We rent packing lines to food and drink firms for their busy months, and renters keep asking for a robot arm that stacks cartons on pallets. I want a floor-standing palletizing arm with its own stand and carton gripper. It gets moved every few weeks, set up by people who don't know it, and driven into its end stops. A crash like that should cost us a cheap part and not half an arm. We'd want 300 a year, at about €25,000 each to build without the controller.

It has to handle 80 kg including the gripper, and take two cartons at a time, 900 an hour. A carton is 350 x 315 x 255 mm high, give or take 10 mm, and weighs up to 12 kg. The middle of the gripper must get from 1.0 to 1.8 m from the arm's turning centre, from the first layer on a 150 mm pallet to a finished stack 1.4 m off the floor. Conveyor and pallets may stand anywhere round the arm. Some infeed conveyors slope up to 10° toward it, so the gripper has to tilt to match. Nothing may drop when power or air fails. Renters also fit their own tools, so the tool face must be ISO 9409-1-80-6-M8.

The foot has to fit a 900 mm square and bolt to the floor. The whole unit must stay under 1,000 kg, and the arm must come off its stand with a 1 t hoist. The halls are dry but full of cardboard dust: IP54. Supply is 200 V three-phase, 4.5 kW averaged over a cycle, plus air at 6 bar. We have our own machine shop, welding, sheet metal and paint, and the usual foundries, forges, plastics moulders, platers and drive suppliers within a day's drive.

**Design reasoning**

**What the pallet asks of the arm**

Two 12 kg cartons and a gripper of about 47 kg make 71 kg, inside the 80 kg. The carton's bottom hangs 553 mm below the tool face and 728 mm below the wrist's centre. So the wrist works from 878 mm above the floor, for the first layer, to more than 2.1 m when a carton passes over a finished stack.

At 900 cartons an hour a cycle lasts 8 s. The load cases are full stretch with 80 kg, a fast half turn, and a run into a stop at full speed.

**Five axes, because conveyors slope**

A four-axis arm with parallelogram rods keeps the gripper plumb by itself and saves a drive. It can't tilt 10°, and its rod joints wear. A six-axis arm tilts every way, but the forearm roll is a reducer, motor and brake that no carton needs, and the cost aim rules it out. I take five axes in series: swivel, shoulder, elbow, wrist pitch and flange.

The links are 870 mm for the lower arm, then 210 mm up and 1,025 mm along the forearm. With the shoulder 145 mm in front of the swivel, full reach is 145 + 870 + √(210² + 1,025²) = 2,061 mm.

The shoulder stands 1,340 mm above the floor, 800 of it pedestal. At 1.8 m out, the wrist then rises 966 mm above the shoulder and the carton's bottom reaches 1,578 mm. With the arm bolted to the floor that would be 778 mm, far short of the stack.

**Torque, joint by joint**

Link masses are estimates: lower arm 85 kg, elbow with its motors 95, forearm 25, wrist 25.

- **Shoulder.** At full stretch it holds 9.81 × (80 × 1.92 + 25 × 1.92 + 25 × 1.4 + 95 × 0.87 + 85 × 0.44) ≈ 3,500 N m. A 40 N m motor through 141 to 1 at 85% gives 4,800; I rate the joint at 4,500. The reducer limits the peak to 9,300.
- **Elbow.** It holds about 1,210 N m. An 18 N m motor through 139 to 1 at 85% gives 2,130; I rate the joint at 2,050, and the reducer limits the peak to 4,000.
- **Swivel.** Arm, load and rotor come to about 750 kg m² at full stretch. The 4,600 N m peak speeds that up at 6 rad/s², so a half turn at 170°/s takes about 1.5 s.
- **Pitch.** The load's centre lies about 0.47 m under the axis. At 10 m/s² sideways it asks 80 × 10 × 0.47 = 376 N m, against 410 rated and 1,000 at peak. The cartons hang 98 mm off the flange's axis and the moving jaws further, and a swing at 170°/s, 1.8 m out, throws the load outward at 16 m/s², so hard swings draw on the peak.
- **Flange.** Gripper and cartons have about 6 kg m². The rated 96 N m gives 16 rad/s².

Every motor has a spring-applied brake. At the shoulder, 45 N m × 141 = 6,300 N m holds the 3,500. With these torques no balancer is needed.

**Keeping weight off the far end**

Motors at the wrist would be simple to gear, but their mass would hang at full reach and their cables would flex along the forearm. I put both wrist motors on the back of the elbow housing and run two shafts through the forearm, one inside the other. The outer one drives pitch through mitre gears and an 81 to 1 reducer. The inner one drives the flange through mitre gears, a toothed belt down the far cheek and a 50 to 1 strain wave unit. The price is more gears, and pitching drags the flange round, which the controller must correct.

Turret, lower arm and knuckle are ductile iron. Elbow housing, forearm, wrist body and cheek are A356-T6, because each kilogram there loads the shoulder at 0.87 m or more. The lower arm is hollow, about 212 × 124 mm with 11 mm walls at its waist. Taken as a plain box it sees about 25 MPa at the shoulder's full peak, so stiffness and casting set the wall.

**A full turn that still has a stop**

A fixed stop takes its own width out of the circle. Instead a lug on the turret tips a pivoted dog until it leans on the other wall of its pocket, so the swivel gets ±180° and stops 2° past each end.

The dog is 25 mm S355 plate. It bears the drive's peak, and its 49 mm tongue should bend at 25 × 49²/4 × 345 MPa ≈ 5.2 kN m. The lug pushes about 58 mm above that section, 227 mm from the swivel's axis, so the swivel torque is then near 20 kN m. At shoulder and elbow, steel tubes on the lower arm meet cast lugs. They should fold at about 90 and 44 kN, which at radii of 165 and 138 mm is 14.9 and 6.1 kN m, above both drives' peaks. Each tube is held by one M8 screw.

**Holding two cartons**

Lifting from below would need room under a carton that stands on a conveyor, and suction depends on the board's surface. I clamp the 350 mm length between rubber pads. Each carton has its own cylinder, so a short one doesn't leave its neighbour loose.

A 40 mm cylinder pulls with π/4 × (40² − 16²) × 0.6 = 633 N. With friction of 0.5 on two pads that holds 633 N. The carton weighs 118 N, and braking from a full-speed swing raises its pull to 12 × √(9.81² + 16² + 11²) = 261 N. The jaw opens 35 mm past a nominal carton and has 25 mm of stroke left to close. Two-coil valves with check valves keep it shut when supply fails.

**Making 300 a year**

The links are sand castings. Die-casting tools for parts this large wouldn't pay at this volume, and welded links would still need every seat machined. Castings get 1 to 1.5° of draft and 3 mm of stock on machined faces. Their bearing, motor and reducer seats are machined to H7.

Spur gears are hobbed last, in 42CrMo4 already tempered to 300 HB, so no later quench distorts them and no teeth are ground. Flat covers and brackets are laser-cut. Three joints share one motor frame in two lengths, and the wrist motors share a smaller one. Reducers, bearings, mitre gears, cylinders, brakes and encoders are bought.

The pedestal is box section and plate. Its top is faced after welding, because the base needs a flat seat.

**Cables that survive the swivel**

The power and signal harnesses rise through the hollow swivel reducer. They have 1.5 m free, so half a turn twists them 120° per metre. A 42 mm conduit carries the leads past shoulder and elbow in free loops. Air, 24 V and the bus run in a separate hose. A motor's power and encoder sockets differ in size, so a stranger can't swap those two.

**Building, moving and servicing it**

The pedestal is welded, faced and anchored first. Motors are built on the bench. The turret with its reducer goes onto the base, then lower arm and elbow. The forearm follows as one unit with knuckle and drive shafts, and the wrist is built onto the knuckle. Wrist motors, harness, hose and gripper come last.

For a move, eight M20 screws free the base, with the turret swung clear of each, and two M8 free the hose's guide. An M16 eye on the elbow housing, good for 700 kg, lifts the folded arm of 550 to 630 kg. A 6 mm pin through reamed holes zeroes each axis. The battery pack is changed with the controller on, so the encoders keep their counts, but with the emergency stop pressed, which cuts the drives and sets the brakes.

**Check against the brief**

- 80 kg with gripper: met on estimated link masses; static torque is within rating at full stretch.
- Two cartons of the given size, ±10 mm: met; the jaws take 325 to 385 mm. The sections stand 340 mm apart, enough for 325 mm of width, and 113 mm stays free over a 265 mm high carton.
- 900 an hour: to be tested. Two half turns use about 3 of the 8 s.
- 1.0 to 1.8 m, first layer to 1.4 m stack: met at all four corners. The far top leaves 178 mm over the stack.
- Any direction: met for the arm, ±180°, but missed for the hose. Its slack reaches 0.84 m behind the centre, where a pallet may stand, so it needs a holder on the pedestal.
- 10° tilt: met. Plumb work uses about −1° to 89° of the pitch joint's ±125°.
- No drop on power or air failure: brakes and valves are sized for it; to be tested.
- ISO tool face: met. It has the six M8 threads, the 50 mm recess to H7 and an open 8 mm locating hole, also to H7. A pin fixed in the flange would block every tool that has no hole for it, so our gripper's adapter carries the pin, bonded in and 10 mm proud.
- Foot: met, 800 mm square, with eight 26 mm anchor holes. Which anchors and floor bear a crash is still to be worked out; the hose's slack lies on the floor behind it.
- Mass: not shown yet; about 900 kg is an estimate with a tenth in hand, so the parts must be weighed. Hoisting the arm: within the 1 t hoist, but 630 kg leaves the eye just as little, so weigh the arm before lifting it there.
- IP54 and 4.5 kW mean: to be tested.
- Cheap crash parts: to be tested at swivel, shoulder and elbow, where the bending and folding loads are hand sums. For the swivel, first work out whether the wrist's bearing, good for 580 N m of tilt, survives a stop at 20 kN m; if not, the dog needs a weaker tongue. Missed at pitch and flange, which have no hard stops and rely on the controller's limits. Before release both need hard stops with a cheap part that gives way in a crash, at the flange a tipping dog like the swivel's. To make room, pitch must give up some of its ±125°, of which tilted work needs about −11° to 99°, and the flange must go from ±360° to ±180°. Still to be worked out are the stops' places between knuckle, cheeks and hose, and the loads at which their parts give way, above the drives' peaks of 1,000 and 280 N m. The model has no hard stops at these two joints yet, and both keep their full travel.
- €25,000: not costed. Five axes, shared motor frames, sand castings and unground spur gears serve it.

Weak spots I accept: the loom has no terminals between base and motor plugs, so a damaged lead means rethreading and crimping. Gear, motor and reducer seats need positions of 0.05 to 0.07 mm, so each turret and elbow housing has to be measured.

design.py (build123d, millimetres) builds the pieces and their assembly, and ends with product, the parts list, where each made piece names the folder of its shop programs. Its other words: bodies: what moves as one, the first standing still; joins: how the copies of a body hold; joints: a tree, each at 0 in the pose drawn; stops: copies that meet at the end of a range; couples: gears, screws, belts and cables; followers: pushed along until they touch; cables: drawn only; order: each copy with the way it comes from, and how far; show: about six seconds of the product at work; stands: false if it is held, hung or bolted down; mounted: what a wall, door or bench holds; yearly: how many are made in a year; spec: the ratings, loads, sizes and flows of such a product; turn: leaves its place by turning; drives: what moves each axis; tools: tool points with their payload; tolerances: datums, sizes and fits that matter, by piece. Part 1 of 6:

FILE: design.py
"""Five-axis palletizing arm, 80 kg, on its pedestal, with a two-section carton gripper."""
import functools
import math
from bisect import bisect
from collections import defaultdict, namedtuple
from itertools import accumulate

from build123d import *


# ---------------------------------------------------------------- axes
PEDESTAL_H = 800
SHOULDER_X, SHOULDER_Z = 145, 540
LOWER_ARM = 870
ELBOW_OFFSET, FOREARM = 210, 1025
WRIST_DROP = 175
SWIVEL, SHOULDER, ELBOW, TURN = 50, -1, 27, -42
PITCH = SHOULDER + ELBOW  # the wrist takes this back, so that the flange hangs plumb
SWIVEL_RANGE, SHOULDER_RANGE, PITCH_RANGE, TURN_RANGE = (-180, 180), (-90, 135), (-125, 125), (-360, 360)
ELBOW_RANGE = (-110, 85)  # 195 degrees on the lower arm; the controller shows +35 to -160 from the horizon
# Each axis is zeroed with a gauge pin through a reamed hole in both of its links: the shoulder and the flange at these angles, the rest square
GAUGE_PIN, GAUGE_DEPTH, SHOULDER_GAUGE, TURN_GAUGE = 6, 9, 55, 15
SWIVEL_GAUGE_AT, PITCH_GAUGE_AT, TURN_GAUGE_Z = (0, 193), (-62, 0), 10

# ---------------------------------------------------------------- shop sizes
DRAFT, END_LEAN = 1.5, math.tan(math.radians(1))  # degrees; the slope on the ends of a boss that lies in the parting
STOCK = 3  # on cast faces that are machined
BLEND = 6  # between cast bodies
CLOSE_PLAY, PLAY, WIDE_PLAY = 0.02, 0.04, 0.1  # come off a pilot's diameter: the first where it centres a motor on its reducer, the last in a link
TIGHT = 0.02  # of an outer ring in its seat; an inner ring has half of it
RIB_GRIP, CUP_GRIP = 0.06, 0.2  # of a plastic plug and of a steel core plug in their holes
EDGE = 0.5  # chamfer on turned edges
CENTRE_HOLE = 2  # depth of the 60 degree cone for the tailstock
LEAD_IN = 1  # chamfer at the mouth of a milled seat
COARSE = {3: 0.5, 4: 0.7, 5: 0.8, 6: 1, 8: 1.25, 10: 1.5, 12: 1.75, 16: 2, 20: 2.5}
CLEARANCE = {3: 3.4, 4: 4.5, 5: 5.5, 6: 6.6, 8: 9, 10: 11, 12: 13.5, 16: 17.5, 20: 22}
COUNTERBORE = {3: 6.5, 4: 8, 5: 10, 6: 11, 8: 15, 10: 18, 12: 20, 16: 26, 20: 40}
CAP_HEAD = {3: (5.5, 2.5), 4: (7, 3), 5: (8.5, 4), 6: (10, 5), 8: (13, 6), 10: (16, 8), 12: (18, 10), 16: (24, 14), 20: (30, 17)}  # head, key
BUTTON_HEAD = {3: (5.7, 1.65, 2), 4: (7.6, 2.2, 2.5), 5: (9.5, 2.75, 3), 6: (10.5, 3.3, 4)}
KEYWAY = {4: (4, 2.5, 1.8), 5: (5, 3, 2.3), 6: (6, 3.5, 2.8), 10: (8, 5, 3.3)}  # DIN 6885 by width: height, depth in shaft, in hub
CIRCLIP = {17: (1, 16.2, 1.1), 35: (1.5, 33, 1.6)}  # DIN 471 by shaft: thickness, groove, width
BORE_CLIP = (1.75, 42.5, 1.85)  # DIN 472 for a bore of 40
BORE_SNAP, TRUNNION_SNAP = (1, 26.8, 1.1, 1.75), (1.5, 53.8, 1.6, 2.3)  # snap rings for a bore of 26 and a shaft of 55: thickness, groove, width, wall
DOWEL, DOWEL_DEPTH = (8, 30), 17  # half of it stands in each piece
WASHERS = {8: (8.4, 16, 1.6), 10: (10.5, 20, 2)}  # ISO 7089, 300 HV, under heads that bear on cast aluminium
SHIM, SHIMS = 0.5, {12: 20, 16: 22, 35: 45, 63: 80}  # by bore: outside diameter; picked from 0.2 to 0.8 to set a mitre gear's mesh or a bearing's end play
END_WASHERS = {15: (5.3, 2), 20: (5.3, 2), 24: (5.3, 2), 40: (8.4, 4)}  # by outside diameter: hole, thickness
EYE_BOLT = (16, 28)  # thread and depth for a lifting eye DIN 580 M16, which bears 700 kg

Bolts = namedtuple("Bolts", "n pcd m start", defaults=(0,))
Ring = namedtuple("Ring", "d od b")
Key = namedtuple("Key", "w length z")  # z: its middle along the shaft

# ---------------------------------------------------------------- reducers; z runs from the motor side to the output face
Reducer = namedtuple("Reducer", "pilot flange seat head length out bore case carrier ratio")
SWIVEL_RV = Reducer(290, 347, 40, 70, 102, 250, 76, Bolts(16, 320, 12, 11.25), Bolts(12, 200, 12, 15), 35)
SHOULDER_RV = Reducer(250, 295, 36, 71, 125, 215, 36, Bolts(16, 272, 12, 11.25), Bolts(12, 164, 16, 15), 141)
ELBOW_RV = Reducer(200, 238, 30, 58, 104, 170, 36, Bolts(12, 219, 10, 15), Bolts(12, 130, 12, 15), 139)
PITCH_RV = Reducer(130, 159, 16, 33, 62, 108, 20, Bolts(12, 145, 6, 15), Bolts(9, 84, 10), 81)
TURN_UNIT = Reducer(100, 142, 17, 35, 42, 108, 20, Bolts(12, 132, 5, 15), Bolts(6, 80, 8), 50)
PILOT_DEPTH = 6  # of an output flange in its link
SLEEVE_D, SLEEVE_BOLTS = 110, Bolts(6, 94, 6)  # the swivel reducer's hollow input

# ---------------------------------------------------------------- servo motors; z = 0 is the mounting face, the body lies toward +z
Frame = namedtuple("Frame", "square flange pilot pilot_h bolts housing stator gap turns start ties front rear seal shield hub brake brake_bolts brake_key encoder cover socket socket_r lead end shoulder reach key end_screw")
MAIN = Frame(180, 18, 100, 4, Bolts(4, 200, 12, 45), 176, 150, 112, 8, 31, Bolts(4, 163, 6), Ring(35, 72, 17), Ring(25, 52, 15), Ring(35, 52, 7), 18, 45,
             Ring(20, 130, 40), Bolts(3, 112, 6, 60), Key(6, 14, 11), Ring(8, 58, 22), 144, 32, 46, (61, 12), 32, 6, 42, Key(10, 32, -24), 8)
SMALL = Frame(110, 12, 80, 3, Bolts(4, 130, 8, 45), 104, 85, 51, 10, 30, Bolts(4, 95, 4), Ring(20, 42, 12), Ring(15, 32, 9), Ring(20, 35, 7), 12, 25,
              Ring(12, 72, 30), Bolts(3, 60, 4, 60), Key(4, 10, 9), Ring(8, 30, 18), 80, 16, 24.5, (30, 4), 16, 25, 62, Key(5, 25, -44), 5)
SHORT_STACK, LONG_STACK, SMALL_STACK = 65, 140, 50  # in the large frame, the rated torque asks 15 kPa of the air gap
COIL_SETBACK = {MAIN: 1.5, SMALL: 3}  # of the end turns from the stator's bore; the large frame has a coil on each tooth
COVER_T, COVER_SCREW = 2, 4
TIE_SINK = {MAIN: 10, SMALL: 4.5}  # the tie bolts go in from the mounting face, so that shields and brake stay fast while the cover is off
ENCODER_SOCKET = 12  # smaller than either power socket, so that no plug fits the wrong one

# ---------------------------------------------------------------- gears and shafts
Gear = namedtuple("Gear", "module teeth width")
SWIVEL_PINION, CENTRE_GEAR = Gear(2.5, 25, 27), Gear(2.5, 87, 25)
WRIST_PINION, WRIST_WHEEL = Gear(2, 24, 14), Gear(2, 36, 14)
BELT_PITCH, BELT_TEETH, BELT_W, BELT_T, PULLEY_TEETH = 5, 74, 12, 1.75, 36
PITCH_MITRE, TURN_MITRE = Gear(2.5, 28, 11), Gear(2, 16, 7)
BACKLASH = 0.2
centres = lambda a, b: a.module * (a.teeth + b.teeth) / 2
SWIVEL_MOTOR_X = -centres(SWIVEL_PINION, CENTRE_GEAR)
WRIST_MOTOR_Y = centres(WRIST_PINION, WRIST_WHEEL)
CROSS_DROP = BELT_PITCH * (BELT_TEETH - PULLEY_TEETH - 1) / 2  # the belt goes on one tooth slack, which the tensioner takes up
NECK_BEARING, ROOT_BEARING, INNER_BEARING = Ring(35, 80, 21), Ring(35, 62, 14), Ring(17, 26, 5)
CROSS_BEARING, CHEEK_BEARING, TUBE_SEAL = Ring(17, 40, 12), Ring(55, 80, 13), Ring(70, 90, 10)
CENTRE_BEARING, PITCH_INPUT_BEARING, WAVE_BEARING = Ring(110, 140, 16), Ring(20, 32, 7), Ring(17, 30, 7)
CROSS_SEAL, FOREARM_SEAL, INNER_SEAL = Ring(22, 36, 7), Ring(38, 62, 7), Ring(20, 26, 4)
PITCH_MITRE_Z, PITCH_GEAR_BACK, TURN_MITRE_Z = (33, 74), 51, (12, 29)  # front and back faces, from the apex
TURN_MITRE_HUB = INNER_SEAL.d  # ground: on the strain wave unit a seal runs on it
CROSS_SEAT, BELT_Y, PULLEY_SEAT = 44, 76.5, 85  # along the pitch axis
TUBE_D, TUBE_BORE, INNER_D = 40, 24, 22
TENSIONER, TENSIONER_X, TENSIONER_THROW = Ring(17, 32, BELT_W + 2), 31.3, 3  # its roller bows the belt by 14.5, and its throw suits belts of 368 to 372

# ---------------------------------------------------------------- base
FOOT_X, FOOT_Y, FOOT_T = (-240, 235), 205, 30
FOOT_HOLES = [(x, s * y) for x, y in ((205, 132), (160, 175), (-158, 177), (-208, 177)) for s in (1, -1)]
FOOT_DOWEL, FOOT_PINS = (16, 45), [(205, -175), (205, 175)]
DRUM_R, DRUM_H, DRUM_WALL = 208, 205, 18
BOX_X, BOX_Y, BOX_H, BOX_WALL = -335, 145, 178, 13
DECK_UNDER, DECK_SEAT, EARTH_Z, DRAIN_D, DRAIN_AT = 75, 95, 110, 8, 55
BASE_FIXTURE = [(x, y) for x in (-112, 112) for y in (-112, 112)]  # plugged holes that hold the casting on the mill
CENTRE_TUBE, CENTRE_TUBE_Z = Ring(62, 70, 0), (72, 296)
HARNESSES, GROMMET_Z, GROMMET_H = [(20, 10), (10, -12)], 298, 10  # power and signal: diameter, y
HARNESS_CLAMP, HARNESS_CLAMP_SCREWS, HARNESS_DROPS = (164, 225), [(-24, 0), (24, 0)], (48, 26)  # radius and angle; both harnesses, under the deck
SWIVEL_INLET, SWIVEL_INLET_Z = (92, 30), 84  # radius and angle at which grease enters the reducer from below
# The swivel's stop is a dog that leans on either wall of a pocket. It bears the drive's peak; in a crash at full speed and reach its tongue
# bends at 6 kN m, takes the 3.2 kJ within 30 degrees, and is replaced
DOG_PAD, DOG_Y, DOG_Z = (100, 245, 135), 213, 56  # half width, y and top of the pad; the floor of its pocket; the pivot
DOG_POCKET = (97, 49)  # width, and height above the pivot; further up it opens at 45 degrees
DOG_T, DOG_L, DOG_LEAN, DOG_RADII = 25, 172, 22, (48, 30, 12)  # radii: foot, waist, tip
DOG_SLEEVE, STOP_WASHER = Ring(21, 30, 27), Ring(21, 50, 6)
PANEL_Z, PANEL_W, PANEL_H, PANEL_T = 86, 240, 160, 4
PANEL_SCREWS = [(x, y) for x in (-110, 0, 110) for y in (-71, 71)]
Socket = namedtuple("Socket", "at cut pitch")
POWER_SOCKET, SIGNAL_SOCKET = SOCKETS = Socket((-76, 0), (35, 112), (32, 130)), Socket((-28, 0), (30, 58), (30, 76))  # power: housing size 24 B

# ---------------------------------------------------------------- turret; outlines are circles (x, z, radius), hollow where the radius is negative
SKIRT_R, TABLE_R, TABLE_Z, GEAR_DRUM_R, MOTOR_PAD, BRACKET_PAD = 176, 205, (238, 279), 142, 306, 271
SKIRT_Z = DECK_SEAT + SWIVEL_RV.length - SWIVEL_RV.seat
CENTRE_GEAR_Z, CENTRE_BEARING_Z, GEAR_ROOF, GROMMET_BORE = 252, 264, 284, 76
PINION_ROOM, SWIVEL_MOTOR_SEAT = 108, 10  # across the swivel pinion's chamber; depth of the seat above it
BONDED_SEAL = Ring(12.7, 19, 1.5)  # under the swivel motor's screws, two of whose holes open into the gear chamber
CENTRE_FLOAT = 1.5  # the reducer locates the centre gear, so the upper bearing slides on its spigot, this far from the shoulder
CENTRE_HUB, CENTRE_REGISTER, CENTRE_WEB = (160, -10), -5, 4  # from the teeth's lower face
ARM_Y = -125  # the output faces of both reducers
SHOULDER_SEAT_Y, SHOULDER_MOTOR_Y = ARM_Y + SHOULDER_RV.length - SHOULDER_RV.seat, 112
LOBE, LOBE_Y, LOBE_BOLTS = (250, 303, 72), -110, Bolts(3, 118, 6, 90)
UPRIGHT = [(244, 312, 66), (372, 400, -66), (156, 538, 166), (10, 446, 22), (18, 362, -48), (86, 288, 20)]
NECK_POCKET = [(100, 322, 14), (160, 322, 14), (250, 303, -66), (276, 388, 12), (276, 420, 12), (SHOULDER_X, SHOULDER_Z, -151), (100, 372, 14)]
RIB, RIB_Y = [(-170, 272, 14), (20, 272, 14), (20, 548, 14), (120, 250, 340)], (108, 128)
MOTOR_BLOCK = [(-70, 250, 12), (-70, 298, 12), (-226, 298, 12), (-226, 250, 12)]
HOOD_SCREWS, BRACKET_SCREWS = [(-25, -186), (35, -186)], [(-112, -156), (-72, -177)]
TURRET_FIXTURE = [(-60, 181), (60, 181), (110, -157), (-152, -118)]  # holes that hold the casting on the mill
TURRET_EYES = [(-78, 160), (95, 150), (85, -154)]  # three eyes in the table lift turret and base
SWIVEL_LUG, SWIVEL_LUG_Y, DRUM_GAP = (28, 182, 268), (-160, -243), 4  # half width, underside and top; it reaches over the base's drum

# ---------------------------------------------------------------- stops of shoulder and elbow
# A dog on the lower arm carries two steel tubes, which meet the ends of a cast lug OVERRUN past the range. They bear the drive's peak; in a crash at
# full speed and reach one folds up, and is replaced: 90 kN over 43 mm at the shoulder, 44 kN over 30 mm at the elbow.
# r, at, spread: radius and angles of the dog and its tubes; sweep: of the dog past the lug; ring: the lug's radii between its ends
Stop = namedtuple("Stop", "r at spread tube sweep ring")
SHOULDER_STOP = Stop(165, 84, 22, Ring(26, 32, 70), (-SHOULDER_RANGE[1], -SHOULDER_RANGE[0]), (151, 168))
ELBOW_STOP = Stop(138, -75, 20, Ring(24, 28, 50), ELBOW_RANGE, (123, 134))
OVERRUN, STOP_FLOOR, STOP_SCREW, STOP_CORNER = 2, 6, 8, 4
LUG_Y, STOP_Y, STOP_DOG_Y, GAUGE_BOSS_Y = -120, -101, -82, -77  # the lug's top, the tubes' axes, the dog's top, and a boss that it passes over

# ---------------------------------------------------------------- lower arm; rows: along, front, rear, inner, outer, fullness, parting
ARM_MID, ARM_WALL = 160, 11
ARM_ROWS = [(-158, -166, 152, 130, 216, 5, ARM_MID), (40, -164, 146, 130, 218, 5, ARM_MID), (130, -152, 118, 130, 228, 4.5, ARM_MID),
            (240, -138, 94, 128, 243, 4, ARM_MID),
            (400, -122, 94, 122, 249, 4, ARM_MID), (580, -112, 100, 123, 247, 4, ARM_MID), (720, -112, 114, 129, 232, 4.5, ARM_MID),
            (830, -118, 124, 130, 218, 5, ARM_MID), (994, -120, 124, 130, 216, 5, ARM_MID)]
ARM_ROOM, DISH_WALL = (60, 825), 15
HUB_FLOOR_Y, HUB_COVER_Y, HUB_COVER_T = -159, -225, 3
SHOULDER_DISH, ELBOW_DISH = 216, 168
HUB_COVER_RIM, ARM_DOG = 32, (158, 62, 16)
ARM_RIB, ARM_RIB_Y = [(92, 150, 13), (74, 425, 13)], -253
ARM_BOSSES, ARM_BOSS_D, ARM_BOSS_Y = [(71, 470), (68, 550)], 34, -256
WINDOWS, WINDOW_D, RAIL_Y, RAIL_W = (275, 610), 44, -254, 96
RAIL_SCREWS = [(x, z) for z in WINDOWS for x in (-34, 34)]
# Three prints in the cope hold the core down and vent it; their holes in the inner face are bored for core plugs
CORE_VENTS, CORE_PLUG, VENT_Y, VENT_WALL = [(-25, 335), (50, 440), (-25, 665)], Ring(57, 60, 10), -131, 12
FEED_RIB = 40  # wide: inside the wall, it feeds the plugs' bosses from the hubs
CLAMPS, RAIL_CLIPS = (220, 565), [(-34, 330), (-34, 535)]
CONDUIT_D, SADDLE_PITCH, SADDLE_SCREW, HOSE_D = 42, 66, 5, 16
RAIL_T = 6  # of every plate that a saddle or a clip is screwed to

# ---------------------------------------------------------------- fittings of harness and hose
# The branch box stands behind the swivel motor: its x points up, its z to the rear.
BRANCH_BOX, BRANCH_WALL, BRANCH_LID, BRANCH_AT = (160, 62), 5, 8, (46, -41)  # square and depth; wall; lid; its middle, from that of its seat
BRANCH_SCREWS = [(x, y) for x in (-16, 16) for y in (-36, 16)]  # on its seat
GLANDS = {16: (19, 23, 6), 20: (25, 27, 11), 25: (30, 30, 15), 32: (36, 35, 20), 40: (52, 36, 34)}  # by thread: across flats, height, bore
GLAND_THREAD = (1.5, 8)  # pitch, length
ENTRIES = {"conduit": (40, -90, -46), "signal": (20, -90, 4), "power": (32, -90, 48), "swivel power": (20, 0, 50), "swivel encoder": (16, 0, -25),
           "shoulder power": (25, 90, -40), "shoulder encoder": (16, 90, 2), "earth": (16, 90, 36)}  # thread, the way that its wall faces, place along it
CONDUIT_END, CONDUIT_GRIP, CONDUIT_END_SCREWS = (56, 40, 38), 24, [(-36, 0), (36, 0)]  # at the elbow: diameter, length and height of its axis
ELBOW_LEADS, LEAD_RING = {"elbow power": (11, None), "elbow encoder": (6, -90), "pitch power": (8, 150), "pitch encoder": (6, 30), "turn power": (8, 90),
                          "turn encoder": (6, -30), "earth": (5, -150)}, 11.5  # diameter, and angle round the middle one
PLUGS, PLUG_THREAD = {MAIN.socket: Ring(40, 46, 100), SMALL.socket: Ring(17, 21, 55), ENCODER_SOCKET: Ring(12, 19, 35)}, 8  # by socket: thread, diameter, length
PLUG_KNEE = (29, 26)  # where the lead leaves the angled encoder plug
PLUG_TURNS = {"swivel": (65, 105), "shoulder": (45, 60), "elbow": (135, 150), "pitch": (0, -45), "turn": (0, -45)}  # of both sockets on each motor
TURRET_EARTH = (-12, 58)  # beside the branch box
HOSE_GUIDE, GUIDE_WALL, GUIDE_ROLLER, GUIDE_SCREWS = (68, 50), 4, Ring(6, 20, 58), [(0, -44), (0, 44)]  # square and length of its frame; a roller's axle, diameter, length
COIL_R, COIL_Y, TRAY_R, TRAY_Z, TRAY_T, TRAY_BEND, TRIM_D = 52, 181, 78, -102, 3, 4, 8  # the hose's coil behind the wrist, and the tray that it lies on
WRIST_CLIP, HOSE_POST, HOSE_POST_AT = (0, 62), (10, 50), (106, 110)  # on the belt cover; across flats and height of a post on the gripper's plate

# ---------------------------------------------------------------- elbow housing and forearm; x runs along the forearm
ELBOW_SEAT_Y, ELBOW_MOTOR_Y = ARM_Y + ELBOW_RV.length - ELBOW_RV.seat, 72
CASE_X, CASE_Y, CASE_Z, CASE_WALL = (134, 235), 122, 75, 20
ELBOW_WEB = [(0, 0, 128), (105, 75, 128), (218, 160, 17), (155, 160, 17), (98, 158, -38), (-40, 126, 20), (-114, 77, 20)]
WEB_POCKET = [(138, -22, 11), (187, 28, 14), (202, 70, 16), (202, 102, 16), (140, 102, 16), (127, 80, 11)]
FOREARM_FLANGE, FOREARM_PILOT, FOREARM_BOLTS = (196, 20), 100, Bolts(12, 176, 8, 15)
FOREARM_ROWS = [(250, -72, 72, -72, 72), (330, -70, 70, -70, 70), (412, -67, 67, -67, 67), (436, -61, 61, -61, 61), (720, -60, 60, -60, 60)]
FOREARM_WALLS = (11, 10, 9, 8.5, 8)  # at those rows: it thickens toward the root, whose riser feeds it
FOREARM_FLARE = [(58, -54), (85, -21)]  # radius and distance from its end: it swells into the collar
COLLAR_X, COLLAR_D, COLLAR_PILOT, COLLAR_BOLTS, COLLAR_FLANGE = (731, 815), 166, 92, Bolts(8, 146, 8), 16
COLLAR_ANGLES = [side + a for side in (0, 180) for a in (-30, -10, 10, 30)]  # above and below, where a straight driver passes the knuckle

# ---------------------------------------------------------------- wrist, about its centre
NECK_X, NECK_R, NECK_FLANGE, NECK_BOLTS = -155, 48, (132, 21), Bolts(8, 114, 8, 22.5)
BARREL_R, BARREL_ROOM, NECK_ROOM = 52, 43, 41
PITCH_SEAT_Y, PITCH_FLANGE_T, FAR_CHEEK_Y, CHEEK_Y = -70, 24, (56, 94), (-80, -108, -138)
PITCH_OUT_Y = PITCH_SEAT_Y + PITCH_RV.seat - PITCH_RV.length
WRIST_R, TURN_SEAT_Z, BELT_POCKET_R = 102, -134, 36
NEAR_CHEEK = [(0, 0, WRIST_R), (-135, -118, -60), (-46, -158, 16), (46, -158, 16), (135, -118, -60)]
FAR_CHEEK = [(0, 0, WRIST_R), (-64, -142, 16), (64, -142, 16)]
WRIST_BLOCK = [(64, -130, 9), (60, -112, 9), (-60, -112, 9), (-64, -130, 9)]
CHEEK_PIN = (0, -121)  # its dowel takes the pitch torque from the cheek to the body
CHEEK_SCREWS = [(x, CHEEK_PIN[1]) for x in (-52, -30, 30, 52)]
BELT_COVER_SCREWS = [(s * x, z) for x, z in ((36, 82), (88, 10), (68, -62), (56, -144)) for s in (1, -1)]
BELT_COVER_T, WRIST_CAP_D, WRIST_CAP_T, WRIST_CAP_BOLTS = 5, 172, 2, Bolts(4, 158, 4, 45)
TOOL_D, TOOL_T, TOOL_RECESS, TOOL_BOLTS, TOOL_PIN = 100, 16, (50, 6), Bolts(6, 80, 8, 30), 8  # ISO 9409-1-80-6-M8
TOOL_PIN_L, TOOL_PIN_OUT = 24, 10  # the gripper's adapter carries the pin, so that the flange's hole stays open for other tools

# ---------------------------------------------------------------- gripper, from the flange's face
ADAPTER_D, ADAPTER_Z, ADAPTER_BOLTS = 196, (-12, -36), Bolts(4, 160, 10, 45)
TOP_PLATE, BEAM, BEAM_Y = (230, 250, 15), (640, 40, 60, 4), 105
BEAM_TOP = ADAPTER_Z[1] - TOP_PLATE[2]
SECTION_X, YOKE, YOKE_SCREW_X = 170, (280, 25, 64), 80
ROD_D, ROD_L, ROD_X, ROD_Y = 20, 800, 115, 60
ROD_BORE = 14
ROD_Z = BEAM_TOP - BEAM[2] - YOKE[2] / 2
CARRIAGE, BUSH = (280, 130, 56), Ring(20.04, 32, 42)  # two bushes on each rod, as far apart as the carriage is deep
CARRIAGE_WINDOW, CARRIAGE_WINDOWS = (66, 88, 12), [(x, 56) for x in (-59, 59)]  # they lighten it
BEAM_SLEEVE = Ring(9, 14, BEAM[2] - BEAM[3])  # keeps a screw from crushing the beam
CYLINDER_BORE, STROKE, CYLINDER_SQUARE, CYLINDER_L, CYLINDER_PILOT, CYLINDER_PITCH = 40, 60, 54, 165, 35, 38  # ISO 15552
ROD_THREAD, ROD_NUT, ROD_WEB = (12, 1.25, 24), (18, 6), 14  # size, pitch and length; across flats and height; the carriage's web
COUPLER_D, COUPLER_END = 32, (CARRIAGE[1] - ROD_WEB) / 2  # a floating coupler keeps the carriage's tilt off the piston rod
JAW_W, JAW_T, JAW_BOTTOM, JAW_SCREWS = 325, 12, -400, [(x, z) for x in (-60, 60) for z in (-18, 18)]  # z from the rods
SENSORS, LIP_SCREWS = [(x, -322) for x in (-68, 68)], [(x, -362) for x in (-118, 118)]
JAW_SLOT, JAW_SLOTS = (56, 12, 5), [(x, -70) for x in (-95, 95)]
LIP_L, LIP_T, LIP_H, PAD, PAD_Z = 300, 3, 26, (290, 150, 4), -232
CARTON, CARTON_DROP = (315, 350, 255), 10  # it hangs so far below the jaw plates, and stands on the conveyor before their lips do
SHELF, SHELF_X = (130, 250, 6), 250

# ---------------------------------------------------------------- pedestal
PEDESTAL_TOP, PEDESTAL_FOOT, LEG, LEG_WALL, LEG_PITCH = (640, 25), (800, 20), 100, 6, 500
PEDESTAL_RAIL = 60  # wide, flush with the legs outside: it and its welds stay clear of the holes for the base
PEDESTAL_SEAT = (510, 23)  # width and thickness of the band that is faced for the base after welding
PEDESTAL_FIXTURE = [(x, y) for x in (-160, 160) for y in (-280, 280)]  # holes that hold it on the mill
FOOT_FIXTURE = [(x, y) for x in (-160, 160) for y in (-250, 250)]  # the same in the foot, behind the panels
PEDESTAL_RIM = 1  # chamfer round top and foot; so much is left where the top is faced
LEG_L = PEDESTAL_H - PEDESTAL_SEAT[1] - PEDESTAL_FOOT[1]
SIDE_PANEL_T = 3


# ================================================================ modelling helpers
ON_END = (Align.CENTER, Align.CENTER, Align.MIN)
Seat = namedtuple("Seat", "d z at mouth top lead", defaults=((0, 0), None, 8, LEAD_IN))  # a round cut down to z; mouth: where its lead-in lies
Boss = namedtuple("Boss", "d around z top")  # a pilot left standing in a round cut, with a lead-in at z = 0
Flat = namedtuple("Flat", "at w h r z top", defaults=(8,))  # a rounded rectangle cut down to z
Rim = namedtuple("Rim", "d z size", defaults=(LEAD_IN,))  # a chamfer round a cast boss that is faced at z
Groove = namedtuple("Groove", "d z width at root", defaults=((0, 0), 0))  # in a bore; with a root, round a pilot
Holes = namedtuple("Holes", "at d depth kind z thread pitch", defaults=("drill", 0, 0, 0))  # kind: drill, flat, ream, bottom ream or tap
Face_ = namedtuple("Face_", "plane cuts")
Turned = namedtuple("Turned", "start outside inside", defaults=((),))  # steps (diameter, to z), from z = start upward


def top(z, x=0, y=0):
    return Plane((x, y, z), (1, 0, 0), (0, 0, 1))


def under(z, x=0, y=0):
    return Plane((x, y, z), (1, 0, 0), (0, 0, -1))


def near(y, x=0, z=0):
    return Plane((x, y, z), (1, 0, 0), (0, -1, 0))


def far(y, x=0, z=0):
    return Plane((x, y, z), (1, 0, 0), (0, 1, 0))


def front(x, y=0, z=0):
    return Plane((x, y, z), (0, 1, 0), (1, 0, 0))


def rear(x, y=0, z=0):
    return Plane((x, y, z), (0, 1, 0), (-1, 0, 0))


def polar(r, angle, at=(0, 0)):
    return at[0] + r * math.cos(math.radians(angle)), at[1] + r * math.sin(math.radians(angle))


def circle_of(bolts, at=(0, 0)):
    return [polar(bolts.pcd / 2, bolts.start + k * 360 / bolts.n, at) for k in range(bolts.n)]


def grid(w, h, at=(0, 0)):
    return [(at[0] + i * w / 2, at[1] + j * h / 2) for i in (-1, 1) for j in (-1, 1)]


def flipped(points):
    """The same places, seen from the other side."""
    return [(x, -y) for x, y in points]


def tapped(at, m, thread, z=0, pitch=0, depth=0):
    pitch = pitch or COARSE[m]
    return Holes(at, m, depth or thread + 3 * pitch, "tap", z, thread, pitch)


def tapped_through(at, m, thick, z=0, pitch=0):
    return tapped(at, m, thick + 2 * (pitch or COARSE[m]), z, pitch)


def clear(at, m, depth, z=0):
    return Holes(at, CLEARANCE[m], depth + 1, "drill", z)


def sunk(at, m, depth, z=0, washer=False):
    return Holes(at, WASHERS[m][1] + 2 if washer else COUNTERBORE[m], depth, "flat", z)


def dowel_hole(at, play=0, depth=DOWEL_DEPTH, kind="ream"):
    return Holes([at], DOWEL[0] + play, depth, kind)


def gauge_hole(at, depth=GAUGE_DEPTH, z=0, kind="ream"):
    return Holes([at], GAUGE_PIN, depth, kind, z)


def tap_drill(holes):
    return round((holes.d - holes.pitch) * 20 + 0.01) / 20


def revolved(points, plane=Plane.XY, rim=0):
    """The solid that an outline of (radius, z) sweeps about the plane's z axis; rim rounds its outermost corners."""
    with BuildPart() as solid:
        with BuildSketch(Plane(plane.origin, plane.x_dir, -plane.y_dir)) as half:
            with BuildLine():
                Polyline(points, close=True)
            make_face()
            if rim:
                fillet(half.vertices().group_by(Axis.X)[-1], rim)
        revolve(axis=Axis(plane.origin, plane.z_dir))
    return solid.part


def disc(d, z0, z1, bore=0, plane=Plane.XY):
    return revolved([(bore / 2, z0), (d / 2, z0), (d / 2, z1), (bore / 2, z1)], plane)


def cutter(cut):
    """What a cut removes, and the places where it does."""
    if isinstance(cut, Seat):
        r = cut.d / 2
        wall = [(r, cut.top)] if cut.mouth is None else [(r, cut.mouth - cut.lead), (r + cut.lead, cut.mouth), (r + cut.lead, cut.top)]
        return revolved([(0, cut.z), (r, cut.z), *wall, (0, cut.top)]), [cut.at]
    if isinstance(cut, Boss):
        r, big = cut.d / 2, cut.around / 2
        return revolved([(r, cut.z), (big, cut.z), (big, cut.top), (r - EDGE, cut.top), (r - EDGE, 0), (r, -EDGE)]), [(0, 0)]
    if isinstance(cut, Rim):
        r = cut.d / 2
        return revolved([(r - cut.size - 1, cut.z + 1), (r + 1, cut.z - cut.size - 1), (r + cut.size + 3, cut.z + 1)]), [(0, 0)]
    if isinstance(cut, Groove):
        return disc(cut.d, cut.z, cut.z + cut.width, cut.root), [cut.at]
    if isinstance(cut, Flat):
        with BuildPart() as pocket:
            with BuildSketch(top(cut.z)):
                SlotOverall(cut.w, cut.h) if 2 * cut.r == cut.h else SlotOverall(cut.h, cut.w, rotation=90) if 2 * cut.r == cut.w else RectangleRounded(cut.w,
                    cut.h, cut.r)
            extrude(amount=cut.top - cut.z)
        return pocket.part, [cut.at]
    r, floor, mouth = cut.d / 2, cut.z - cut.depth, cut.z + 6
    if cut.kind == "tap":
        core = tap_drill(cut) / 2
        wall = [(0, floor - 0.364 * core), (core, floor), (core, cut.z - cut.thread), (r, cut.z - cut.thread)]
    elif cut.kind == "ream":  # the reamer stops 1 short of the drill
        wall = [(0, floor - 0.364 * (r - 0.15)), (r - 0.15, floor), (r - 0.15, floor + 1), (r, floor + 1)]
    else:
        wall = [(0, floor - {"flat": 0, "bottom ream": 0.6}.get(cut.kind, 0.364) * r), (r, floor)]
    return revolved([*wall, (r, mouth), (0, mouth)]), cut.at


def machine(faces):
    """Takes the seats and holes of each face out of the part that is being built."""
    tools = [plane.location * Pos(*at) * tool for plane, cuts in faces for tool, spots in map(cutter, cuts) for at in spots]
    if tools:
        add(tools, mode=Mode.SUBTRACT)


def turned_outline(piece, edge=EDGE):
    """The half section of a turned piece, outside first, with its outer edges chamfered."""
    def side(steps):
        ends = [piece.start, *(z for _, z in steps)]
        return [p for (d, z1), z0 in zip(steps, ends) for p in ((d / 2, z0), (d / 2, z1))]
    end = piece.outside[-1][1]
    corners = side(piece.outside) + side(piece.inside or [(0, end)])[::-1]
    corners = [p for p, q in zip(corners, corners[1:] + corners[:1]) if p != q]
    outline = []
    for a, b, c in zip(corners[-1:] + corners, corners, corners[1:] + corners[:1]):
        u, v = Vector(b) - Vector(a), Vector(c) - Vector(b)
        if b[0] > 0 and u.cross(v).Z > 0 and min(u.length, v.length) > 2.2 * edge:
            outline += [tuple(Vector(b) - u.normalized() * edge)[:2], tuple(Vector(b) + v.normalized() * edge)[:2]]
        else:
            outline.append(b)
    return outline


def turned(piece, faces=()):
    with BuildPart() as part:
        add(revolved(turned_outline(piece)))
        machine(faces)
    return part.part


def belt(circles, inset=0):
    """The outline that a belt makes round circles (x, y, radius), anticlockwise; it runs inside those with a negative radius."""
    wheels, runs = [(Vector(x, y), r - inset) for x, y, r in circles], []
    for (a, r), (b, s) in zip(wheels, wheels[1:] + wheels[:1]):
        out = (b - a).normalized().rotate(Axis.Z, -math.degrees(math.acos((r - s) / (b - a).length)))
        runs.append((a + out * r, b + out * s, out.rotate(Axis.Z, 90)))
    return Face(Wire([e for (p, q, way), (then, _, _) in zip(runs, runs[1:] + runs[:1]) for e in (Edge.make_line(p, q), Edge.make_tangent_arc(q, way, then))]))


def box_of(x0, x1, y0, y1, r):
    return [(x1 - r, y0 + r, r), (x1 - r, y1 - r, r), (x0 + r, y1 - r, r), (x0 + r, y0 + r, r)]


def slab(outline, plane, up, down=0, edge=0):
    """A cast block that tapers both ways from its parting plane, with rounded rims."""
    face = outline if isinstance(outline, Face) else belt(outline)
    with BuildPart() as block:
        if down:
            extrude(face, down, dir=(0, 0, 1), taper=DRAFT)
            mirror(about=Plane.XY, mode=Mode.REPLACE)
        if up:
            extrude(face, up, dir=(0, 0, 1), taper=DRAFT)
        if edge:
            fillet([e for e in block.edges() for z in (up, -down) if z and abs((e @ 0.5).Z - z) < 0.01], edge)
    return plane * block.part


def peg(plane, r, up, down=0, edge=0):
    """A round cast boss along the pull."""
    lean = math.tan(math.radians(DRAFT))
    with BuildPart() as boss:
        add(revolved([(0, -down), *([(r - down * lean, -down)] if down else []), (r, 0), *([(r - up * lean, up)] if up else []), (0, up)], plane))
        if edge:
            fillet([e for e in boss.edges().filter_by(GeomType.CIRCLE) for z in (up, -down) if z and abs(plane.to_local_coords(e @ 0.5).Z - z) < 1e-3], edge)
    return boss.part


def drum(plane, r, z0, z1, edge=0):
    """A round cast boss that lies in the parting: the pull is the plane's y, and both ends have draft."""
    lean = (r + 1) * END_LEAN
    with BuildPart() as boss:
        with BuildSketch(Plane(plane.origin, plane.y_dir, plane.x_dir)):
            Polygon((0, z0), (r + 1, z0 + lean), (r + 1, z1 - lean), (0, z1), (-r - 1, z1 - lean), (-r - 1, z0 + lean), align=None)
        extrude(amount=r + 1, both=True)
        add(revolved([(0, z0 - 0.2), (r, z0 - 0.2), (r, z1 + 0.2), (0, z1 + 0.2)], plane, edge + lean if edge else 0), mode=Mode.INTERSECT)
    return boss.part


def inside_corners(part):
    """The sharp hollow edges where two cast bodies meet."""
    owners = defaultdict(list)
    for face in part.faces():
        for edge in face.edges():
            owners[edge].append(face)
    normals = {edge: [face.normal_at(edge @ 0.5) for face in faces] for edge, faces in owners.items() if len(faces) == 2}
    return [edge for edge, (a, b) in normals.items() if a.dot(b) < 0.95 and part.is_inside(edge @ 0.5 + (a - b).normalized() * 0.3, 1e-4)]


def cast(outer, rooms, faces):
    with BuildPart() as part:
        add(outer)
        add(rooms, mode=Mode.SUBTRACT)
        machine(faces)
    return part.part


def section(x, y0, y1, z0, z1, n, mid, slope, side):
    """The outline across X at x: y0 to y1 wide at height mid, z0 to z1 high. n: 2 an ellipse, 3 full, 6 nearly square; (above, below) if they differ. Both halves lean in from mid by slope, the draft."""
    y, half, edges = (y0 + y1) / 2, (y1 - y0) / 2, []
    for high, power in zip((z1 - mid, z0 - mid), n if isinstance(n, tuple) else (n, n)):
        if abs(high) < 1e-6:
            edges.append(Edge.make_line((x, y1, mid), (x, y0, mid)))
            continue
        lean = min(slope * abs(high), 0.6 * half)
        turns = [k * math.pi / 400 for k in range(401)]
        rise = [abs(math.sin(t)) ** (2 / power) if 0 < k < 400 else 0 for k, t in enumerate(turns)]
        fine = [Vector(x, y + (half - lean * r) * math.copysign(abs(math.cos(t)) ** (2 / power), math.cos(t)), mid + high * r) for t, r in zip(turns, rise)]
        run = [0, *accumulate((b - a).length for a, b in zip(fine, fine[1:]))]
        spots = [(bisect(run, s := run[-1] * k / 12) - 1, s) for k in range(1, 12)]
        points = [fine[0], *(fine[i] + (fine[i + 1] - fine[i]) * ((s - run[i]) / (run[i + 1] - run[i])) for i, s in spots), fine[-1]]
        ways = [Vector(0, -lean, way * high).normalized() * (run[-1] / 12) for way in (1, -1)]
        edges.append(Edge.make_spline(points, ways, parameters=list(range(13)), scale=False))
    return Wire([edges[side < 0], Edge.make_line((x, y0, mid), (x, y1, mid))] if side else edges)


def rounded(s, depth, how):
    """Rows that close the end s over depth: a "dome", a barrel about "y" or "z" (which narrows at its tip, for draft), or "flat" with an edge of that radius."""
    x, y0, y1, z0, z1, n, mid = s
    y, out = (y0 + y1) / 2, []
    for f in (0.12, 0.2, 0.3, 0.4, 0.5, 0.6, 0.7, 0.8, 0.87, 0.93, 0.97, 0.99, 1):
        fy, fz = {"dome": (f, f), "y": (1, f), "z": (f, 1 - (1 - f) ** 4 * 1.3), "flat": (1, 1)}[how]
        edge = abs(depth) * (1 - f) * (how == "flat")
        out.append((x + depth * (1 - math.sqrt(1 - f * f)), y + (y0 - y) * fy + edge, y + (y1 - y) * fy - edge, mid + (z0 - mid) * fz + edge,
                    mid + (z1 - mid) * fz - edge, n, mid))
    return out


def even(rows):
    """Rows at even steps, on curves that pass through the given ones and never overshoot them: a loft through uneven sections bulges."""
    flat = [(*r[:5], *(r[5] if isinstance(r[5], tuple) else (r[5], r[5])), r[6]) for r in rows]
    steps = [math.hypot(b[0] - a[0], max(abs(v - u) for u, v in zip(a[1:5], b[1:5]))) for a, b in zip(flat, flat[1:])]
    rates = [[(v - u) / h for u, v in zip(a, b)] for a, b, h in zip(flat, flat[1:], steps)]
    slopes = [rates[0], *([2 * p * q / (p + q) if p * q > 0 else 0 for p, q in zip(a, b)] for a, b in zip(rates, rates[1:])), rates[-1]]
    out, count = [], min(max(round(sum(steps) / 15), 20), 40)
    for i in range(count):
        s, k = i * sum(steps) / (count - 1), 0
        while k < len(steps) - 1 and s > steps[k]:
            s, k = s - steps[k], k + 1
        t, h = s / steps[k], steps[k]
        r = [(1 + 2 * t) * (1 - t) ** 2 * a + t * (1 - t) ** 2 * h * p + t * t * (3 - 2 * t) * b + t * t * (t - 1) * h * q
             for a, b, p, q in zip(flat[k], flat[k + 1], slopes[k], slopes[k + 1])]
        out.append((*r[:5], (r[5], r[6]), r[7]))
    return out


def laid(rows, wall, start, end, past):
    rows = [(*r[:5], r[5] if len(r) > 5 else 2.5, r[6] if len(r) > 6 else (r[3] + r[4]) / 2) for r in rows]
    if wall:
        slope = lambda k, i: (rows[min(k + 1, len(rows) - 1)][i] - rows[max(k - 1, 0)][i]) / (rows[min(k + 1, len(rows) - 1)][0] - rows[max(k - 1, 0)][0])
        rows = [(r[0], *(r[i] + wall * math.hypot(1, slope(k, i)) * (1 if i % 2 else -1) for i in range(1, 5)), *r[5:]) for k, r in enumerate(rows)]
    for way, how in ((1, start), (-1, end)):
        first, rest = (rows[0], rows[1:]) if way > 0 else (rows[-1], rows[-2::-1])
        first = (first[0] + way * (wall if how else -past * bool(wall)), *first[1:])
        rows = ((rounded(first, way * max(how[0] - wall, 1), how[1]) if how else [first]) + rest)[::way]
    return even(rows)


def body(rows, wall=0.0, start=None, end=None, side=0, past=1.0, draft=1.5, at=Plane.XY):
    """A smooth solid along X through rows (x, y0, y1, z0, z1, n, mid); n and mid may be left off; mid = z0 (a flat bottom) is for solid bodies with square or dome ends only.
    start, end: (depth, "dome", "y", "z" or "flat") closes that end inside the first or last x, round or with an edge radius, and the next row lies further in than depth; None cuts it square and leaves it open.
    With wall: the room inside, which runs past an open end. side: 1 or -1 gives only what lies above or below mid; a room then reaches 1 past it, so that a half shell is the one less the other. at: where X, Y and Z lie."""
    rows = [(*r[:6], r[6] - side * bool(wall)) for r in laid(rows, wall, start, end, past)]
    near = [(rows[max(k - 1, 0)], rows[min(k + 1, len(rows) - 1)]) for k in range(len(rows))]
    steep = [min(math.hypot(1, max(abs(b[1] - a[1]), abs(b[2] - a[2])) / (b[0] - a[0])), 4) for a, b in near]
    return Solid.make_loft([at * section(*r, math.tan(math.radians(draft)) * s, side) for r, s in zip(rows, steep)])


# ================================================================ castings
LEAN = math.tan(math.radians(DRAFT))
PANEL_PLANE = Plane((BOX_X + (PANEL_Z + STOCK) * LEAN, 0, PANEL_Z), (0, -1, 0), (-1, 0, LEAN))
DOG_PLANE = Plane((0, DOG_Y, DOG_Z), (-1, 0, 0), (0, 1, 0))


def radial(r, angle, z):
    """The plane that touches a round of that radius, facing outward."""
    return Plane((*polar(r, angle), z), (0, 0, 1), (*polar(1, angle), 0))


def dog_pad():
    """Two ribs with the swivel dog's pocket between them, as cast"""
    (wide, y, high), half, deep = DOG_PAD, DOG_POCKET[0] / 2 - STOCK, DOG_POCKET[1] - STOCK
    with BuildPart() as pad:
        add(slab(box_of(-wide, wide, DRUM_R - 50, y, 10), top(-STOCK), high + STOCK, edge=4))
        with BuildSketch(DOG_PLANE):
            Polygon((half, deep), (half + wide, deep + wide), (-half - wide, deep + wide), (-half, deep), align=None)
        extrude(amount=y, both=True, mode=Mode.SUBTRACT)
        add(slab(box_of(-half, half, DOG_Y + STOCK, y + 20, 8), top(DOG_Z + deep + 1), 0, DOG_Z + deep + 2 * STOCK), mode=Mode.SUBTRACT)
    return pad.part


@functools.cache
def base_outer():
    with BuildPart() as base:
        add(peg(top(-STOCK), DRUM_R, DRUM_H + STOCK, edge=6))
        add(slab(box_of(BOX_X, -100, -BOX_Y, BOX_Y, 22), top(-STOCK), BOX_H + STOCK, edge=12))
        add(slab(box_of(*FOOT_X, -FOOT_Y, FOOT_Y, 30), top(-STOCK), FOOT_T + 2 * STOCK, edge=4))
        fillet(inside_corners(base.part), BLEND)
        add(dog_pad())
    return base.part


@functools.cache
def base_rooms():
    """The well for the reducer, and the cable room under the deck and in the rear box"""
    well = peg(under(DRUM_H + 1), DRUM_R - DRUM_WALL - 4, DRUM_H + 1 - DECK_SEAT - PILOT_DEPTH, edge=6)
    with BuildPart() as room:
        add(slab(box_of(BOX_X + BOX_WALL + 4, -100, BOX_WALL - BOX_Y, BOX_Y - BOX_WALL, 12), top(-20), BOX_H + 20 - BOX_WALL, edge=6))
        add(disc(2 * DRUM_R - 8, DECK_UNDER - STOCK, DRUM_H), mode=Mode.SUBTRACT)
        add(peg(top(-20), DRUM_R - DRUM_WALL, 20 + DECK_UNDER - STOCK, edge=6))
        add(disc(TUBE_SEAL.d - 2 * STOCK - 2, 0, DECK_SEAT + 30))
        with BuildSketch(PANEL_PLANE):
            RectangleRounded(PANEL_W - 40, PANEL_H - 40, 12)
        extrude(amount=30, both=True)
    return well, room.part


BASE_FACES = [
    Face_(under(0), [Flat((-50, -30), 600, 490, 25, 0), Holes(circle_of(SWIVEL_RV.carrier), 26, STOCK, "flat", STOCK - DECK_UNDER),
                     clear(FOOT_HOLES, 20, FOOT_T + STOCK), Holes(FOOT_PINS, FOOT_DOWEL[0] + PLAY, FOOT_T + STOCK + 3, "ream")]),
    Face_(top(DECK_SEAT), [Seat(SWIVEL_RV.out, 0, mouth=PILOT_DEPTH), Seat(CENTRE_TUBE.od, DECK_UNDER - DECK_SEAT - 4, mouth=0),
                           clear(circle_of(SWIVEL_RV.carrier), SWIVEL_RV.carrier.m, DECK_SEAT - DECK_UNDER)]),
    Face_(top(FOOT_T), [Holes(FOOT_HOLES, 36, STOCK, "flat", STOCK)]),
    # The pocket's floor and walls; the walls run on into the floor, so that the cutter's corners clear the dog
    Face_(under(0), [Flat((0, -DOG_Y - 12), DOG_POCKET[0] - 24, 24, 12, -DOG_Z - DOG_POCKET[1]),
                     *(Flat((s * (DOG_POCKET[0] / 2 - 12), -DOG_Y - 17), 24, 56, 12, -DOG_Z - DOG_POCKET[1]) for s in (1, -1))])]
WELL_FLOOR, EARTH_PLANE = DECK_SEAT + PILOT_DEPTH, rear(4 - DRUM_R, 0, EARTH_Z)
SWIVEL_NIPPLE = radial(DRUM_R - 2, SWIVEL_INLET[1], SWIVEL_INLET_Z)
CLAMP_PLANE = Plane((*polar(*HARNESS_CLAMP), DECK_UNDER - STOCK), (*polar(1, HARNESS_CLAMP[1] + 90), 0), (0, 0, -1))


def grease_ports(at, depth):
    return tapped(at, 10, 11, pitch=1, depth=depth)


BASE_HOLES = [Face_(top(WELL_FLOOR), [Holes(BASE_FIXTURE, 6.6, WELL_FLOOR + STOCK + 1 - DECK_UNDER), Holes([polar(*SWIVEL_INLET)], 6, WELL_FLOOR - SWIVEL_INLET_Z)]),
              Face_(SWIVEL_NIPPLE, [grease_ports([(0, 0)], DRUM_WALL), Holes([(0, 0)], 9, DRUM_R - SWIVEL_INLET[0] + 5, "flat")]),
              Face_(CLAMP_PLANE, [tapped(HARNESS_CLAMP_SCREWS, 6, 14)]),
              Face_(top(DRUM_H), [gauge_hole(SWIVEL_GAUGE_AT, kind="bottom ream")]),
              Face_(PANEL_PLANE, [tapped_through(PANEL_SCREWS, 6, BOX_WALL + 2), Holes(grid(*POWER_SOCKET.pitch, POWER_SOCKET.at), 5, 3, "flat")]),
              Face_(EARTH_PLANE, [tapped([(0, 0)], 6, 13, depth=15)]),
              Face_(radial(DRUM_R - 2, DRAIN_AT, WELL_FLOOR + DRAIN_D / 2 + 1), [Holes([(0, 0)], DRAIN_D, DRUM_WALL + 12)])]
DOG_PIVOT = Face_(DOG_PLANE, [tapped_through([(0, 0)], 20, DOG_Y - DRUM_R + DRUM_WALL + STOCK)])


@functools.cache
def make_base():
    return cast(base_outer(), base_rooms(), [*BASE_FACES, DOG_PIVOT, *BASE_HOLES])


def by_tube(stop, angle, out, on):
    """A place near a stop tube whose middle stands at that angle: so far outward, and so far on along the tube."""
    return polar(on, angle + 90, polar(stop.r + out, angle))


def stop_lug(stop, face_y, at=(0, 0)):
    """It curves round the reducer on a blended foot, and each of its ends meets a tube squarely."""
    first, last = (stop.at + end + s * (OVERRUN + stop.spread) for end, s in zip(stop.sweep[::-1], (1, -1)))
    on, out = stop.tube.b / 2 + STOP_CORNER, stop.tube.od / 2
    corners = [(*by_tube(stop, *where), STOP_CORNER) for where in ((first, 2 - out, on), (first, out, on), (last, out, -on), (last, 2 - out, -on))]
    outline, foot = (belt([*corners[:2], (0, 0, stop.ring[1]), *corners[2:], (0, 0, -stop.ring[0])], STOP_Y * LEAN - more) for more in (0, STOP_CORNER + EDGE))
    with BuildPart() as lug:
        extrude(outline, -LUG_Y, dir=(0, 0, 1))
        extrude(foot, STOCK - face_y, dir=(0, 0, 1))
        draft(lug.faces().filter_by(Plane.XY, reverse=True), Plane.XY, DRAFT)
        fillet(inside_corners(lug.part), STOP_CORNER)
        fillet(lug.edges().group_by(Axis.Z)[-1], STOP_CORNER / 2)
    return near(0, *at) * lug.part


def stop_dog(stop, z):
    """The wedge on the lower arm's inner face that carries two tubes."""
    on, out, root = stop.tube.b / 2 + STOP_CORNER, stop.tube.od / 2 - 3, 10 - ARM_MID
    corners = [(*by_tube(stop, stop.at + s * stop.spread, k * out, -s * on), STOP_CORNER) for s, k in ((-1, -1), (-1, 1), (1, 1), (1, -1))]
    return slab(belt(corners, (root - STOP_Y) * LEAN), near(root, 0, z), 0, STOP_DOG_Y + STOCK - root)


def tube_seats(stop, z):
    """Both drafted flanks of that wedge."""
    spots = [(by_tube(stop, a, 0, -s * stop.tube.b / 2), polar(1, a), s) for s in (1, -1) for a in [stop.at + s * stop.spread]]
    return [Plane((at[0], STOP_Y, z + at[1]), (out[0], 0, out[1]), (-s * out[1], LEAN, s * out[0])) for at, out, s in spots]

SHOULDER_GAUGE_AT = polar(math.hypot(*ARM_DOG[:2]), math.degrees(math.atan2(ARM_DOG[1], ARM_DOG[0])) - SHOULDER_GAUGE)
ELBOW_GAUGE_AT = polar(ELBOW_STOP.r, 50)  # in the lug


def turret_arch():
    """The outline of the rib that stays the upright."""
    with BuildSketch(mode=Mode.PRIVATE) as arch:
        with Locations(RIB[3][:2]):
            Circle(RIB[3][2])
        add(belt(box_of(-260, RIB[1][0] + RIB[1][2], RIB[0][1] - RIB[0][2], 700, RIB[0][2])), mode=Mode.INTERSECT)
        fillet(arch.vertices().filter_by(lambda v: abs(math.dist((v.X, v.Y), RIB[3][:2]) - RIB[3][2]) < 0.01), 20)
    return arch.face()


@functools.cache
def turret_outer():
    with BuildPart() as upright:
        add(slab(UPRIGHT, near(0), STOCK - SHOULDER_SEAT_Y, SHOULDER_MOTOR_Y + STOCK, edge=9))
        add(peg(near(0, *LOBE[:2]), LOBE[2], STOCK - LOBE_Y, SHOULDER_MOTOR_Y, edge=5))
        add(peg(near(0, SHOULDER_X + SHOULDER_GAUGE_AT[0], SHOULDER_Z + SHOULDER_GAUGE_AT[1]), ARM_DOG[2], -GAUGE_BOSS_Y, edge=3))
        fillet(inside_corners(upright.part), BLEND)
        add(stop_lug(SHOULDER_STOP, SHOULDER_SEAT_Y, (SHOULDER_X, SHOULDER_Z)))
    with BuildPart() as turret:
        add(drum(top(0), SKIRT_R, SKIRT_Z - 5.5, TABLE_Z[0] + 10))
        add(drum(top(0), TABLE_R, *TABLE_Z, edge=6))
        fillet(inside_corners(turret.part), BLEND)
        add(drum(top(0), GEAR_DRUM_R, TABLE_Z[0] + 10, MOTOR_PAD + 1, edge=8))
        add(slab(MOTOR_BLOCK, near(0), 98, RIB_Y[1] - 6, edge=6))
        add(slab(box_of(-SWIVEL_LUG[0], *SWIVEL_LUG, 4), near(SWIVEL_LUG_Y[0]), SWIVEL_LUG_Y[0] - SWIVEL_LUG_Y[1]))
        add(upright.part)
        add(slab(turret_arch(), near(RIB_Y[0]), 0, RIB_Y[1] - RIB_Y[0], edge=6))
    return turret.part


@functools.cache
def turret_rooms():
    """Gear chamber, shoulder chamber, and the pockets that thin the lobe and the neck"""
    r, g = SWIVEL_RV.pilot / 2, CENTRE_GEAR.module * (CENTRE_GEAR.teeth + 2) / 2 + 8
    seat_top, spigot, spigot_end = SKIRT_Z + SWIVEL_RV.seat + 4, CENTRE_BEARING.d / 2 + STOCK + 1, CENTRE_BEARING_Z - STOCK
    with BuildPart() as gears:
        add(revolved([(0, SKIRT_Z - 45), (r - STOCK, SKIRT_Z - 45), (r - STOCK, SKIRT_Z + 16), (r + 2, SKIRT_Z + 20), (r + 2, seat_top + 28),
                      (g, seat_top + 44), (g, GEAR_ROOF), (spigot, GEAR_ROOF), (spigot, spigot_end),
                      (GROMMET_BORE / 2 - STOCK, spigot_end), (GROMMET_BORE / 2 - STOCK, MOTOR_PAD + 30), (0, MOTOR_PAD + 30)]))
        add(disc(MAIN.pilot - 2 * STOCK, CENTRE_GEAR_Z - 5, MOTOR_PAD + 34, plane=top(0, SWIVEL_MOTOR_X)))
        add(disc(PINION_ROOM, CENTRE_GEAR_Z - 5, MOTOR_PAD - SWIVEL_MOTOR_SEAT - STOCK, plane=top(0, SWIVEL_MOTOR_X)))
    r, m = SHOULDER_RV.pilot / 2, MAIN.pilot / 2 - STOCK
    y0, y1 = SHOULDER_SEAT_Y, SHOULDER_MOTOR_Y
    chamber = revolved([(0, y0 - 30), (r - STOCK, y0 - 30), (r - STOCK, y0 + 16), (r + 2, y0 + 20), (r + 2, y0 + 44), (r + 8, y0 + 50), (r + 8, y1 - 46),
                        (r - 4, y1 - 32), (m + 32, y1 - 32), (m + 22, y1 - 20),
                        (m, y1 - 20), (m, y1 + 30), (0, y1 + 30)], far(0, SHOULDER_X, SHOULDER_Z))
    pockets = [peg(far(LOBE_Y - 4, *LOBE[:2]), LOBE[2] - 22, -LOBE_Y - 8, edge=6), peg(near(y1 + 4, *LOBE[:2]), LOBE[2] - 22, y1 - 8, edge=6),
               slab(NECK_POCKET, near(y1 + 4), y1 + 22, edge=5)]
    return gears.part, chamber, *pockets


def flank(a, b, y):
    """The plane of the drafted flat between two equal circles of an outline, y from the parting."""
    way = Vector(b[0] - a[0], 0, b[1] - a[1]).normalized()
    out = Vector(way.Z, 0, -way.X)
    return Plane(Vector(a[0] + b[0], 2 * y, a[1] + b[1]) / 2 + out * (a[2] - abs(y) * LEAN), way, out + Vector(0, math.copysign(LEAN, y), 0))


TURRET_REAR = flank(MOTOR_BLOCK[2], MOTOR_BLOCK[3], 46)
opposite = lambda points: [(-x, -y) for x, y in points]
SHOULDER_OUTLET = [(0, -108)]  # grease goes in at the arm's hub, through the reducer and out here
CROWN = Flat((UPRIGHT[2][0] - SHOULDER_X, 135), 300, 76, 12, 0)  # both sides of the crown are faced, for the vises
SWIVEL_OUTLET = near(-98, SWIVEL_MOTOR_X, MOTOR_PAD - 17)
EYE_THREAD = tapped([(0, 0)], *EYE_BOLT, depth=EYE_BOLT[1] + 3)
TURRET_EYE_SEATS = [Plane((x, y, TABLE_Z[1] - abs(y) * END_LEAN), (1, 0, 0), (0, math.copysign(END_LEAN, y), 1)) for x, y in TURRET_EYES]
TURRET_FACES = [
    Face_(near(SHOULDER_SEAT_Y, SHOULDER_X, SHOULDER_Z),
          [Seat(SHOULDER_RV.flange + 3, 0, top=SHOULDER_SEAT_Y - LUG_Y), CROWN, Seat(SHOULDER_RV.pilot, -21, mouth=0),
           tapped(circle_of(SHOULDER_RV.case), SHOULDER_RV.case.m, 24), gauge_hole(SHOULDER_GAUGE_AT, z=SHOULDER_SEAT_Y - GAUGE_BOSS_Y)]),
    Face_(near(LOBE_Y, *LOBE[:2]), [Seat(2 * LOBE[2] + 4, 0), tapped(circle_of(LOBE_BOLTS), LOBE_BOLTS.m, 12)]),
    Face_(far(SHOULDER_MOTOR_Y, SHOULDER_X, SHOULDER_Z),
          [Flat((0, 0), MAIN.square + 8, MAIN.square + 64, 12, 0), CROWN._replace(at=flipped([CROWN.at])[0]), Seat(MAIN.pilot, -22, mouth=0),
                                                           tapped(circle_of(MAIN.bolts), MAIN.bolts.m, 20), grease_ports(SHOULDER_OUTLET, 36)]),
    Face_(under(SKIRT_Z), [Seat(2 * SKIRT_R + 4, 0), Seat(SWIVEL_RV.pilot, -21, mouth=0), tapped(circle_of(SWIVEL_RV.case), SWIVEL_RV.case.m, 24),
                           Flat((0, (SKIRT_R + DRUM_R) / 2 + 1), 2 * SWIVEL_LUG[0] + 26, DRUM_R - SKIRT_R, 12, SKIRT_Z - DRUM_H - DRUM_GAP)]),
    Face_(under(CENTRE_BEARING_Z), [Seat(CENTRE_BEARING.d + 12, 0), Boss(CENTRE_BEARING.d - PLAY, CENTRE_BEARING.d + 12, -CENTRE_BEARING.b - CENTRE_FLOAT, 1),
                                    Seat(TUBE_SEAL.od, -TUBE_SEAL.b - 1, mouth=0), Seat(GROMMET_BORE, CENTRE_BEARING_Z - MOTOR_PAD - 2, mouth=-TUBE_SEAL.b - 1)]),
    Face_(top(MOTOR_PAD, SWIVEL_MOTOR_X),
          [Flat((-6, -7), MAIN.square + 20, MAIN.square + 16, 12, 0), Seat(MAIN.pilot, -SWIVEL_MOTOR_SEAT, mouth=0), tapped(circle_of(MAIN.bolts), MAIN.bolts.m, 20)]),
    Face_(top(BRACKET_PAD), [Flat((-38, -182), 196, 76, 12, 0, 12)])]
TURRET_HOLES = [
    Face_(top(BRACKET_PAD), [tapped(HOOD_SCREWS + BRACKET_SCREWS, 8, 17)]),
    Face_(SWIVEL_OUTLET, [grease_ports([(0, 0)], 50)]),
    Face_(top(TABLE_Z[1]), [gauge_hole(SWIVEL_GAUGE_AT, TABLE_Z[1] - TABLE_Z[0])]),
    *(Face_(seat, [EYE_THREAD]) for seat in TURRET_EYE_SEATS),
    Face_(TURRET_REAR, [tapped(opposite([*BRANCH_SCREWS, TURRET_EARTH]), 6, 13)]),
    Face_(top(TABLE_Z[1]), [Holes(TURRET_FIXTURE, 6.6, TABLE_Z[1] - TABLE_Z[0])])]


@functools.cache
def make_turret():
    return cast(turret_outer(), turret_rooms(), TURRET_FACES + TURRET_HOLES)


ARM_PLANE = Plane((0, 0, 0), (0, 0, 1), (0, -1, 0))
HUBS = [(0, SHOULDER_RV, SHOULDER_DISH, 6), (LOWER_ARM, ELBOW_RV, ELBOW_DISH, 4)]  # height, reducer, dish, screws in its cover
ARM_STOPS = [(SHOULDER_STOP, 0), (ELBOW_STOP, LOWER_ARM)]
STOP_DOGS = [polar(stop.r, stop.at, (0, z)) for stop, z in ARM_STOPS]
ARM_EAR = [(k * ELBOW_GAUGE_AT[0], LOWER_ARM + k * ELBOW_GAUGE_AT[1], 12) for k in (1, 0.75)]  # takes the elbow's gauge pin
